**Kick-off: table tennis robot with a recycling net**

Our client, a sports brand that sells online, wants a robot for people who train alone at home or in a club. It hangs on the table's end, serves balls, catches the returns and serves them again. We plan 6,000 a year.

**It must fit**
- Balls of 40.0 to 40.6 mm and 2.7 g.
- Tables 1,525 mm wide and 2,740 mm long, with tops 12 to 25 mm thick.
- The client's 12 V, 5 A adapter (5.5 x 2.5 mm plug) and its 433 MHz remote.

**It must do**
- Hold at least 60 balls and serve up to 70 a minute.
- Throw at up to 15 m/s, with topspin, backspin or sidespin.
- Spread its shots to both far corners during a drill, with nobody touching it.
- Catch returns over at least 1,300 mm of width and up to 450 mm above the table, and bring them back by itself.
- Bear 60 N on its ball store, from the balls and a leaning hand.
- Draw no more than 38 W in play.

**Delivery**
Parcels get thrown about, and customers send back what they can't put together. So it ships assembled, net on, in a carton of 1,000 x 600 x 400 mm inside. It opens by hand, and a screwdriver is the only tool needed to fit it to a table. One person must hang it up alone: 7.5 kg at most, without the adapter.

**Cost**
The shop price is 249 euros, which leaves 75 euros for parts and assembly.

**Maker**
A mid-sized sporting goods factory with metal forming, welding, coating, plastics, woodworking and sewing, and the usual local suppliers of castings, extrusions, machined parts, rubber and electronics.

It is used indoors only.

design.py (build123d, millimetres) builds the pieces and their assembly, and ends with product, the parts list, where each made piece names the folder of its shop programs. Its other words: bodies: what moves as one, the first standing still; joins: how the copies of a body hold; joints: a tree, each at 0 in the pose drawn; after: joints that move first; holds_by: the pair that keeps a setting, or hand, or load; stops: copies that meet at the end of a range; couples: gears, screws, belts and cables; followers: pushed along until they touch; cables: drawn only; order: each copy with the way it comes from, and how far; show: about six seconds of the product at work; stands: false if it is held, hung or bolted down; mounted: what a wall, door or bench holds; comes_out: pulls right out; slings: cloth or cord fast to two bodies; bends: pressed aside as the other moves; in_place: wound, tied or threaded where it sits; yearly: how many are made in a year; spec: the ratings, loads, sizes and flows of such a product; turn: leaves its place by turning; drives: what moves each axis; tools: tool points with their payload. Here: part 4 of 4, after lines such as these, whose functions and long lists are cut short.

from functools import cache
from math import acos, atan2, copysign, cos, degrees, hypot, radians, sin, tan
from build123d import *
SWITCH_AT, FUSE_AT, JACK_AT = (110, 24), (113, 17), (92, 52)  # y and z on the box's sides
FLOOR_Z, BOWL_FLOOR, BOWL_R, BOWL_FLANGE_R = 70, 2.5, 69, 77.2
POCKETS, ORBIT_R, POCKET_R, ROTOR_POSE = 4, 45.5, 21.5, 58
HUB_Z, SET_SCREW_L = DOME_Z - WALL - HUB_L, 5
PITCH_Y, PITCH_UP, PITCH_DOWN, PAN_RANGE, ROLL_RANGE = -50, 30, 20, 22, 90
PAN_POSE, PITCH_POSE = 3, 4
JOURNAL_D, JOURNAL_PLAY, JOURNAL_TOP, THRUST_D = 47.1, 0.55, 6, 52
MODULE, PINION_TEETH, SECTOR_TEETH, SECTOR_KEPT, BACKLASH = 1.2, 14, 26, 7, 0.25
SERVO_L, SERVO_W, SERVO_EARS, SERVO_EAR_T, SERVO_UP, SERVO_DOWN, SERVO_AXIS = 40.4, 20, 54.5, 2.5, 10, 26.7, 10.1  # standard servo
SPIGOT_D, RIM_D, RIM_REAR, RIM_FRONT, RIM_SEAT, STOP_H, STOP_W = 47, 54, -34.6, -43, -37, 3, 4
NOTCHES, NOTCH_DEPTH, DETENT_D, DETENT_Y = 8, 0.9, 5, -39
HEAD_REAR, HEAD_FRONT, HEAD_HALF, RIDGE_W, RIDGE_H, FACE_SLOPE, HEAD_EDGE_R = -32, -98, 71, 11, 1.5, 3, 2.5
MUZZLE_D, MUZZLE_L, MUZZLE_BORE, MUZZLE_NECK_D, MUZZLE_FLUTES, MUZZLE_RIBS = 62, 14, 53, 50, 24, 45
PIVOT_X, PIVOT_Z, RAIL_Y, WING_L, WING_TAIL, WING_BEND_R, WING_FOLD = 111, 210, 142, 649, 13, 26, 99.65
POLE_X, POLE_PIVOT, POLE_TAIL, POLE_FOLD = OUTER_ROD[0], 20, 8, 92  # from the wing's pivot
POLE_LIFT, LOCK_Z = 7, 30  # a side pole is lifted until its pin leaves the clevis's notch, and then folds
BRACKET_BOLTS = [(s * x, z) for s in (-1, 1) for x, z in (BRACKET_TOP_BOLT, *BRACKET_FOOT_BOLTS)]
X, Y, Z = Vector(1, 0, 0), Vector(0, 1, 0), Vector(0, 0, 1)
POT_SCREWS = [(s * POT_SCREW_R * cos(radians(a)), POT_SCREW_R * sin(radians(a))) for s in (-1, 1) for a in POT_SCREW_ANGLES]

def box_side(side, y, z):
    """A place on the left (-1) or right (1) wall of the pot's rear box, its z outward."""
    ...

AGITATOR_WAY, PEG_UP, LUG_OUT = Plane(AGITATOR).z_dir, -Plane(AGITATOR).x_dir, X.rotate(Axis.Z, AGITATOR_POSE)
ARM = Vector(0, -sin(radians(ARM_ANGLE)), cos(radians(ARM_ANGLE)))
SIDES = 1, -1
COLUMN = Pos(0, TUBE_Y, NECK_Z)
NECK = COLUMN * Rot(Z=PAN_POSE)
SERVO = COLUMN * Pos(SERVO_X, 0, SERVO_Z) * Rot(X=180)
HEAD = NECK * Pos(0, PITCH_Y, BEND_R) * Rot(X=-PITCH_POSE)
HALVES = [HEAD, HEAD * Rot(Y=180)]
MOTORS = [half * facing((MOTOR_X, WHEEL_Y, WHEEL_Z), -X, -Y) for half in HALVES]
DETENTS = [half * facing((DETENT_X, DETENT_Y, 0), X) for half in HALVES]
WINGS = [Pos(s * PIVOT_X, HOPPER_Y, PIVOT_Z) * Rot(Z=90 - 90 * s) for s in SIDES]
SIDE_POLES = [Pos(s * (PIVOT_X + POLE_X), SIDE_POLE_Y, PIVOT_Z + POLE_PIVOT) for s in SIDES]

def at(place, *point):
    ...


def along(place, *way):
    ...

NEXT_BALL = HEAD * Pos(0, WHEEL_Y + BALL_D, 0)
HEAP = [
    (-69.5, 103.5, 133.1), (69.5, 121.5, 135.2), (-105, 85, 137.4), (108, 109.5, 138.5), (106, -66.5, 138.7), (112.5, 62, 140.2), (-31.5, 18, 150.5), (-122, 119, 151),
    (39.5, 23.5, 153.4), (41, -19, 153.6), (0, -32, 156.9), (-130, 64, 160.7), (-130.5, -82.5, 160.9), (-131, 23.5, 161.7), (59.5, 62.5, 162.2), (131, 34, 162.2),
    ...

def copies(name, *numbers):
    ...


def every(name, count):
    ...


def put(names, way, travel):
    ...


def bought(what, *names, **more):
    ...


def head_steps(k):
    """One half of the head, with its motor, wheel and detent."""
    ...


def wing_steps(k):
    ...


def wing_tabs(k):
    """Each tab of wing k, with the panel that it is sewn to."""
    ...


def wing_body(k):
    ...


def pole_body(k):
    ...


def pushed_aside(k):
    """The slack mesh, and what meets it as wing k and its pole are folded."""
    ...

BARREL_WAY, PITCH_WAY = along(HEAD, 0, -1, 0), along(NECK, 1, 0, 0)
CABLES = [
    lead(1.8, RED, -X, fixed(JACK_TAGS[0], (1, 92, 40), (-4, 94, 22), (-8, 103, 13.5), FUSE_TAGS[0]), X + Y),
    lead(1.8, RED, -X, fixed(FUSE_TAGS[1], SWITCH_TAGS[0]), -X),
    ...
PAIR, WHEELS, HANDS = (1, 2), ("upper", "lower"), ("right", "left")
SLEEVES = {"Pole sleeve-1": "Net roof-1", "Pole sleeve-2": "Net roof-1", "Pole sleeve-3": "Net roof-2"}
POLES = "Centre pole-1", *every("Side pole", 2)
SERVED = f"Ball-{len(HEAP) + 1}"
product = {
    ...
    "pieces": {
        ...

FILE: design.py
        **bought("round spacer M4 x 5, bore 4.3, outside 10, steel", "Stop sleeve", material="steel", finish="zinc steel", grams=2.5),
        **bought("round spacer M5 x 6, bore 5.3, outside 10, nylon", "Pivot spacer", material="PA6", finish="black plastic", grams=0.4),
        **bought("round spacer M5 x 5, bore 5.3, outside 8, steel", "Pitch bush", material="steel", finish="zinc steel", grams=1.1),
        **bought("round spacer M5 x 5, bore 5.3, outside 10, nylon", "Carrier spacer", material="PA6", finish="black plastic", grams=0.3),
        **bought("TAPPING 2.9x9.5", "Board screw", "Stripper screw", "Plate screw"),
        **bought("TAPPING 2.9x13", "Riser screw", "Neck screw", "Housing screw", "Cap screw", finish="blackened steel"),
        **bought("TAPPING 2.9x16", "Pot screw"),
        **bought("TAPPING 2.9x19", "Shell screw"),
        **bought("TAPPING 3.5x13", "Servo screw"),
        **bought("TAPPING 3.5x16", "Cheek screw"),
        # The machine screws that go into tapped holes are set with thread locker
        **bought("ISO7045 M2.5x4", "Motor screw"),
        **bought("ISO7045 M3x5", "Gearbox screw"),  # the gearbox takes no more than 3 mm of thread
        **bought("ISO7045 M3x6", "Pinion screw", "Wheel screw"),
        **bought("ISO7045 M3x10", "Rotor screw"),
        **bought("ISO7045 M4x10", "Inner rod screw"),
        **bought("ISO7045 M4x12", "Riser bolt", "Pad bolt", "Stop bolt"),
        **bought("ISO7045 M4x16", "Bracket bolt", "Clamp bolt"),
        **bought("ISO7045 M4x20", "Hanger bolt", "Front rod screw"),
        **bought("ISO7045 M4x25", "Rear rod screw"),
        **bought("ISO7045 M5x12", "Pitch screw"),
        **bought("ISO7045 M5x16", "Carrier bolt"),
        **bought("ISO7045 M5x20", "Hook bolt"),
        **bought("ISO7045 M5x25", "Clevis bolt"),
        **bought("ISO7045 M5x35", "Pivot bolt", "Pole bolt"),
        **bought("STANDOFF M5x10", "Hook nut"),  # captive: the hooks are set to the table with a screwdriver alone, from the front
        **bought("ISO4032 M5", "Pitch nut"),
        **bought("ISO10511 M4", "Riser nut", "Bracket nut", "Pad nut", "Hanger nut", "Stop nut"),
        **bought("ISO7040 M5", "Carrier nut", "Pole nut", "Pivot nut", "Clevis nut"),
    },
    "bodies": {
        "frame": ["Hopper-1"],
        "rotor": ["Feed shaft-1", "Rotor hub-1", "Set screw-1", "Rotor-1", "Rotor screw-1", "Agitator spring-1", *every("Index magnet", POCKETS)],
        "pinion": ["Servo output-1", "Pan pinion-1", "Pinion screw-1"],
        "neck": ["Neck right-1", "Neck left-1", "Pan sector-1", "Pitch knob-1", "Pitch washer-1", "Friction washer-1", "Pitch screw-1", "Pitch bush-1", *every("Neck screw", 2), *every("Pitch nut", 2)],
        "collar": ["Collar-1"],
        "head": ["Barrel-1", "Muzzle ring-1", "Grommet-1", "Lead tie-2", *[copy for name in ("Head shell", "Badge", "Wheel motor", "Motor plate", "Detent body") for copy in every(name, 2)], *[copy for name in ("Shell screw", "Motor screw", "Plate screw") for copy in every(name, 4)]],
        **{f"{wheel} wheel": [f"{name}-{k}" for name in ("Wheel shaft", "Arbor", "Wheel hub", "Tyre", "Wheel washer", "Wheel screw")] for k, wheel in zip(PAIR, WHEELS)},
        **{f"{hand} detent": [f"Detent ball-{k}"] for k, hand in zip(PAIR, HANDS)},
        **{f"{hand} wing": wing_body(k) for k, hand in zip(PAIR, HANDS)},
        **{f"{hand} pole": pole_body(k) for k, hand in zip(PAIR, HANDS)},
        "ball": [SERVED],
    },
    "joins": [
        ["Power switch-1", "Pot-1", "snap"],  # by the switch's own sprung ears, which aren't drawn
        ["Agitator spring-1", "Rotor-1", "clamp"],  # its end coils are stretched over the peg and grip it by their own spring
        ["Neck housing-1", "Feed tube-1", "glue"], ["Muzzle ring-1", "Barrel-1", "glue"],  # solvent cement
        ["Pan pinion-1", "Servo output-1", "press"],  # on the spline, and screwed
        ["Pitch nut-1", "Neck right-1", "press"], ["Pitch nut-2", "Neck left-1", "press"],
        *[[magnet, "Rotor-1", "press"] for magnet in every("Index magnet", POCKETS)], ["Index sensor-1", "Feeder bowl-1", "glue"],
        *[[nut, "Wall bracket-1", "press"] for nut in every("Hook nut", 2)],  # clinched
        ["Wing strap-1", "Centre pole-1", "tie"],
        ["Pad liner-1", "Table pad-1", "glue"],
        # Panels that meet edge to edge are overlocked together, and each binding is folded over its edge; allowances and folds aren't drawn
        ["Net roof-1", "Net roof-2", "sew"],
        *[[f"{a}-{k}", f"{b}-{k}", how] for k in PAIR for a, b, how in (
            ("Arbor", "Wheel shaft", "press"), ("Wheel hub", "Arbor", "press"), ("Tyre", "Wheel hub", "glue"), ("Badge", "Head shell", "glue"),
            ("Detent body", "Head shell", "press"), ("Pole pin", "Side pole", "press"), ("End binding", "Net end", "sew"),
            ("Clevis", "Wing frame", "weld"),  # MIG, along both cheeks
            ("Roof binding", "Net roof", "sew"), ("Net gusset", "Net end", "sew"), ("Net end", "Net roof", "sew"),
            ("Ridge strip", "Net roof", "sew"), ("Gable strip", "Net roof", "sew"), ("Gable strip", "Net end", "sew"))],
        *[[f"{name}-{k}", "Net back-1", "sew"] for k in PAIR for name in ("Hem binding", "Net roof", "Net gusset", "Seam binding", "Ridge strip")],
        *[[tape, f"Wing floor-{k}", "sew"] for k in PAIR for tape in copies("Floor binding", 2 * k - 1, 2 * k)],
        *[[tape, panel, "sew"] for tape, panel in {**wing_tabs(1), **wing_tabs(2), **SLEEVES}.items()],
        *[[plug, pole, "press"] for name in ("Pole tip plug", "Pole foot plug") for plug, pole in zip(every(name, 3), POLES)],
        *[[plug, f"Wing frame-{k}", "press"] for k in PAIR for plug in copies("Wing plug", 2 * k - 1, 2 * k)],
        *[[f"{name}-{k}", f"Hook {hand}-1", "press"] for name in ("Hook tip", "Hook plug") for k, hand in zip(PAIR, HANDS)],
    ],
    "joints": [
        {"name": "feed", "type": "hinge", "on": "frame", "moves": "rotor", "at": [0, 0, FLOOR_Z + HUB_Z], "axis": [0, 0, 1]},
        {"name": "pan", "type": "hinge", "on": "frame", "moves": "neck", "at": at(COLUMN, 0, 0, JOURNAL_TOP), "axis": [0, 0, 1], "range": [-PAN_RANGE - PAN_POSE, PAN_RANGE - PAN_POSE]},
        {"name": "pan servo", "type": "hinge", "on": "frame", "moves": "pinion", "at": at(SERVO, 0, 0, SERVO_UP), "axis": [0, 0, 1]},
        {"name": "pitch", "type": "hinge", "on": "neck", "moves": "collar", "at": at(HEAD, 0, 0, 0), "axis": along(NECK, -1, 0, 0), "range": [-PITCH_DOWN - PITCH_POSE, PITCH_UP - PITCH_POSE], "holds_by": ["Friction washer-1", "Collar-1"]},
        {"name": "roll", "type": "hinge", "on": "collar", "moves": "head", "at": at(HEAD, 0, RIM_REAR, 0), "axis": BARREL_WAY, "range": [-ROLL_RANGE, ROLL_RANGE], "holds_by": ["Detent ball-1", "Collar-1"]},
        *[{"name": f"{wheel} wheel", "type": "hinge", "on": "head", "moves": f"{wheel} wheel", "at": at(place, 0, 0, 0), "axis": along(place, 0, 0, 1)} for wheel, place in zip(WHEELS, MOTORS)],
        # A queue of balls from the rotor pushes this one into the wheels, which throw it in free flight; the queue isn't drawn and the flight is a slide
        {"name": "serve", "type": "slide", "on": "head", "moves": "ball", "at": at(NEXT_BALL, 0, 0, 0), "axis": BARREL_WAY, "range": [0, 400], "comes_out": True, "holds_by": "load"},
        *[{"name": f"{hand} detent", "type": "slide", "on": "head", "moves": f"{hand} detent", "at": at(place, 0, 0, 0), "axis": along(place, 0, 0, 1), "range": [0, NOTCH_DEPTH + 0.2]} for hand, place in zip(HANDS, DETENTS)],
        # A wing folds past upright. Alone it leans on the centre pole; folded together, the two lean on each other at 96 degrees, and the strap ties them to the pole
        *[{"name": f"{hand} wing", "type": "hinge", "on": "frame", "moves": f"{hand} wing", "at": at(wing, 0, 0, 0), "axis": [0, -s, 0], "range": [0, WING_FOLD], "after": {f"{hand} pole.turn": 90}, "holds_by": "hand"} for hand, wing, s in zip(HANDS, WINGS, SIDES)],
        # Down, a side pole is locked both ways by its pin in the notch. It folds only when lifted, with the tabs on the end rail undone
        *[{"name": f"{hand} pole", "type": "turn-slide", "on": f"{hand} wing", "moves": f"{hand} pole", "at": at(place, 0, 0, 0), "axis": [0, 0, 1], "about": [0, -s, 0], "range": {"slide": [0, POLE_LIFT], "turn": [0, POLE_FOLD]},
           "after": {f"{hand} pole.slide": POLE_LIFT}, "holds_by": "hand"} for hand, place, s in zip(HANDS, SIDE_POLES, SIDES)],
    ],
    "stops": [
        {"joint": "pitch", "at": PITCH_UP - PITCH_POSE, "between": ["Collar-1", "Neck right-1"]}, {"joint": "pitch", "at": -PITCH_DOWN - PITCH_POSE, "between": ["Collar-1", "Neck right-1"]},
        *[{"joint": "roll", "at": s * ROLL_RANGE, "between": ["Barrel-1", "Collar-1"]} for s in SIDES],
        *[{"joint": f"{hand} wing", "at": 0, "between": [f"Stop sleeve-{2 * k}", f"Wing bridge-{3 - k}"]} for k, hand in zip(PAIR, HANDS)],
        *[{"joint": f"{hand} wing", "at": WING_FOLD, "between": [f"Side pole-{k}", "Centre pole-1"]} for k, hand in zip(PAIR, HANDS)],
        *[{"joint": f"{hand} pole.turn", "at": 0, "between": [f"Pole pin-{k}", f"Clevis-{k}"]} for k, hand in zip(PAIR, HANDS)],
        *[{"joint": f"{hand} pole.slide", "at": lift, "between": [f"Clevis bolt-{k}", f"Clevis-{k}"]} for k, hand in zip(PAIR, HANDS) for lift in (0, POLE_LIFT)],
    ],
    # The net is one sewn cloth between the centre pole, the side poles and the wings
    "slings": [
        ["Net back-1", "right wing", "left wing"],
        *[[f"{name}-{k}", "frame", f"{hand} wing"] for k, hand in zip(PAIR, HANDS) for name in ("Hem binding", "Net end", "Net gusset", "End binding")],
        *[[f"{name}-{k}", "frame", f"{hand} pole"] for k, hand in zip(PAIR, HANDS) for name in ("Net roof", "Roof binding", "Gable strip")],
        *[[tab, "frame", f"{hand} wing"] for k, hand in zip(PAIR, HANDS) for tab in wing_tabs(k)],
        *[[f"Pole sleeve-{k + 1}", "frame", f"{hand} pole"] for k, hand in zip(PAIR, HANDS)],
    ],
    "bends": [*[[cloth, copy] for k in PAIR for cloth, copy in pushed_aside(k)], *[["Agitator spring-1", copy] for copy in ("Hopper-1", "Riser right-1", "Riser left-1")]],
    "couples": [{"follows": "pan servo", "drive": "pan", "ratio": -SECTOR_TEETH / PINION_TEETH, "between": ["Pan pinion-1", "Pan sector-1"]}],
    "followers": [{"joint": f"{hand} detent", "between": [f"Detent ball-{k}", "Collar-1"], "toward": -1} for k, hand in zip(PAIR, HANDS)],
    "drives": [
        {"joint": "feed", "by": ["Feed motor-1", "Feed shaft-1"], "rated": 0.9, "peak": 1.1, "speed": 120},  # the peak is the driver's limit; 20 rpm and four pockets: up to 80 balls a minute
        {"joint": "pan", "by": ["Servo case-1", "Servo output-1"], "rated": 0.45, "peak": 1.4, "speed": 140},  # at 5 V, through 26:14
        *[{"joint": f"{wheel} wheel", "by": [f"Wheel motor-{k}", f"Wheel shaft-{k}"], "rated": 0.008, "peak": 0.018, "speed": 57000} for k, wheel in zip(PAIR, WHEELS)],  # the peak is the driver's limit; rim speed up to 22 m/s
    ],
    "tools": [{"on": "Muzzle ring-1", "at": at(HEAD, 0, HEAD_FRONT - MUZZLE_L, 0), "payload_kg": 0.0027}],
    "cables": CABLES,
    # Each lead is laid in with its plugs on, and the coil is slipped over the tube before the neck housing; leads have no steps here
    "order": [
        {"put": ["Pot-1"]},
        put(["Power jack-1", "Fuse holder-1"], along(box_side(1, *JACK_AT), 0, 0, 1), 40),
        *[{"put": [f"Panel nut-{k}"], "path": [[-29, 0, 0], [0, 0, 100]]} for k in (2, 1)],
        put("Power switch-1", along(box_side(-1, *SWITCH_AT), 0, 0, 1), 25),
        put("Main board-1", Z, 110), put(every("Board screw", 4), Z, 110),
        {"group": "feeder", "steps": [
            {"put": ["Feeder bowl-1"]}, put(["Feed motor-1", "Feed shaft-1"], -Z, 30), put(every("Gearbox screw", 4), Z, 50), put("Index sensor-1", -Z, 20),
            put("Rotor hub-1", Z, 50), put("Set screw-1", Y, 70), put("Stripper-1", Z, 50), put(every("Stripper screw", 2), -Z, 20),
            {"group": "rotor", "steps": [{"put": ["Rotor-1"]}, put(every("Index magnet", POCKETS), -Z, 10)]},
            put("@rotor", Z, 50), put("Rotor screw-1", Z, 15), put("Agitator spring-1", AGITATOR_WAY, 20)]},
        put("@feeder", Z, 115), put("Hopper-1", Z, 60), put(every("Pot screw", len(POT_SCREWS)), Z, 120),
        put("Wing bridge-1", Y, 30), put("Wing bridge-2", -Y, 30),
        put("Pole washer-1", -Y, 10), put("Pole bolt-1", -Y, 40),
        {"group": "centre pole", "steps": [{"put": ["Centre pole-1"]}, put("Wing strap-1", -Z, 50), put("Pole foot plug-1", -Z, 10)]},
        put("@centre pole", Y, 30), put("Pole nut-1", Y, 15), put("Pole clamp-1", Y, 30),
        {"group": "bracket", "steps": [{"put": ["Wall bracket-1"]}, put(every("Hook nut", 2), Y, 15)]},
        put("@bracket", -Y, 30), *[put(every(name, len(BRACKET_BOLTS)), way, travel) for name, way, travel in (("Bracket bolt", -Y, 30), ("Bracket washer", Y, 10), ("Bracket nut", Y, 10))],
        {"group": "riser", "steps": [{"put": ["Riser left-1"]}, put("Feed tube-1", X, 40), put("Riser right-1", X, 40), put(every("Riser screw", 4), X, 40)]},
        put("@riser", Z, 160), put(every("Clamp bolt", 2), Y, 20), put(every("Riser nut", 2), -Y, 12), put(every("Riser bolt", 2), -Z, 20), put(copies("Riser nut", 3, 4), Z, 12),
        put("Neck housing-1", Z, 30),
        *[{"group": f"neck {hand}", "steps": [{"put": [f"Neck {hand}-1"]}, put(f"Pitch nut-{k}", along(NECK, -s, 0, 0), 30)]} for k, hand, s in zip(PAIR, HANDS, SIDES)],
        {"group": "neck", "steps": [{"put": ["@neck left"]}, put("@neck right", PITCH_WAY, 20), put(every("Neck screw", 2), PITCH_WAY, 35)]},
        put("@neck", Z, 80), put("Pan housing-1", Z, 20), put(every("Housing screw", 2), Z, 65), put("Pan sector-1", Z, 60),
        {"group": "servo", "steps": [{"put": ["Servo case-1", "Servo output-1"]}, put("Pan pinion-1", -Z, 10), put("Pinion screw-1", -Z, 10)]},
        put("@servo", Z, 55), put(every("Servo screw", 4), Z, 45), put("Neck board-1", Z, 45), put(copies("Board screw", 5, 6), Z, 50),
        {"put": ["Coil tie-1", "Lead tie-1"], "in_place": "tied"}, put("Pan cap-1", Z, 20), put(every("Cap screw", 4), -Z, 50),
        *head_steps(1), *head_steps(2),
        {"group": "head", "steps": [
            {"put": ["Collar-1"]}, put("Barrel-1", BARREL_WAY, 20), put("Muzzle ring-1", BARREL_WAY, 20), put(SERVED, BARREL_WAY, 115),
            put("@half head 1", PITCH_WAY, 70), put("Grommet-1", along(NECK, -1, 0, 0), 15), {"put": ["Lead tie-2"], "in_place": "tied"}, put("@half head 2", along(NECK, -1, 0, 0), 70),
            *[put(copies("Shell screw", 2 * k - 1, 2 * k), along(half, 1, 0, 0), 65) for k, half in zip(PAIR, HALVES)]]},
        put("@head", BARREL_WAY, 40), put("Friction washer-1", Z, 20), put("Pitch washer-1", PITCH_WAY, 10), put("Pitch knob-1", PITCH_WAY, 20),
        put("Pitch bush-1", along(NECK, -1, 0, 0), 10), put("Pitch screw-1", along(NECK, -1, 0, 0), 20),
        *[{"group": f"{hand} hook", "steps": [{"put": [f"Hook {hand}-1"]}, put([f"Hook tip-{k}", f"Hook plug-{k}"], Z, 35)]} for k, hand in zip(PAIR, HANDS)],
        {"group": "mount", "steps": [
            {"put": ["Hook carrier-1"]}, put("Table pad-1", -Y, 20), put("Pad liner-1", -Z, 10), put(every("Pad bolt", 2), -Y, 100), put(every("Pad nut", 2), Y, 15)]},
        put("@mount", -Y, 60), put(every("Carrier spacer", 2), Z, 25),
        *[step for k, s in zip(PAIR, SIDES) for step in (put(f"Carrier bolt-{k}", X * s, 25), put(f"Carrier nut-{k}", -X * s, 12))],
        put("@right hook", -Z, 70), put("@left hook", -Z, 70), put(every("Hook bolt", 2), -Y, 25),
        *wing_steps(1), *wing_steps(2),
        put(every("Pole tip plug", 3), ARM, 10),
        {"group": "net", "steps": [
            {"put": ["Net back-1"]},
            *[step for k, s in zip(PAIR, SIDES) for step in (put(f"Hem binding-{k}", Y, 10), put(f"Net roof-{k}", Z, 20), put(f"Roof binding-{k}", Z, 10), put(f"Net end-{k}", X * s, 20), put(f"Net gusset-{k}", X * s + Y, 20), put(f"Seam binding-{k}", Y, 10),
                                                            put(f"Ridge strip-{k}", Y + Z, 10), put(f"Gable strip-{k}", X * s + Z, 10), put(f"End binding-{k}", X * s, 10), put(list(wing_tabs(k)), -X * s - Y, 10))],
            put(list(SLEEVES), -Y - Z, 20)]},
        *[put(ball, Z, 275 - z) for ball, (x, y, z) in zip(every("Ball", len(HEAP)), HEAP)],
        {"put": ["@net"], "in_place": "tied"},  # the sleeves are slipped over the poles, and the tabs closed round the rails
    ],
    "show": [
        {"move": {"pan": 17, "feed": 90, "upper wheel": 1800, "lower wheel": 1080}, "seconds": 1, "steady": True},
        {"move": {"pan": -23, "feed": 225, "upper wheel": 4500, "lower wheel": 2700}, "seconds": 1.4, "steady": True},
        {"move": {"pan": 0, "pitch": 22, "roll": 90, "feed": 315, "upper wheel": 6300, "lower wheel": 3780}, "seconds": 1.2},
        {"move": {"pan": 12, "pitch": -16, "roll": -45, "feed": 450, "upper wheel": 8100, "lower wheel": 6480}, "seconds": 1.2},
        {"move": {"pan": 0, "pitch": 6, "roll": 0, "feed": 540, "upper wheel": 9360, "lower wheel": 8280}, "seconds": 0.8},
        {"move": {"serve": 400, "feed": 630, "upper wheel": 10800, "lower wheel": 9720}, "seconds": 0.8, "steady": True},
    ],
    "stands": False,
    "mounted": ["Pad liner-1", "Hook tip-1", "Hook tip-2"],
    "spec": {"grams": 5800, "size": [1540, None, 795], "volts": 12, "watts": 38, "loads": [{"on": "Hopper-1", "newtons": 60, "way": [0, 0, -1]}]},  # the balls, and a hand that leans on the hopper
}
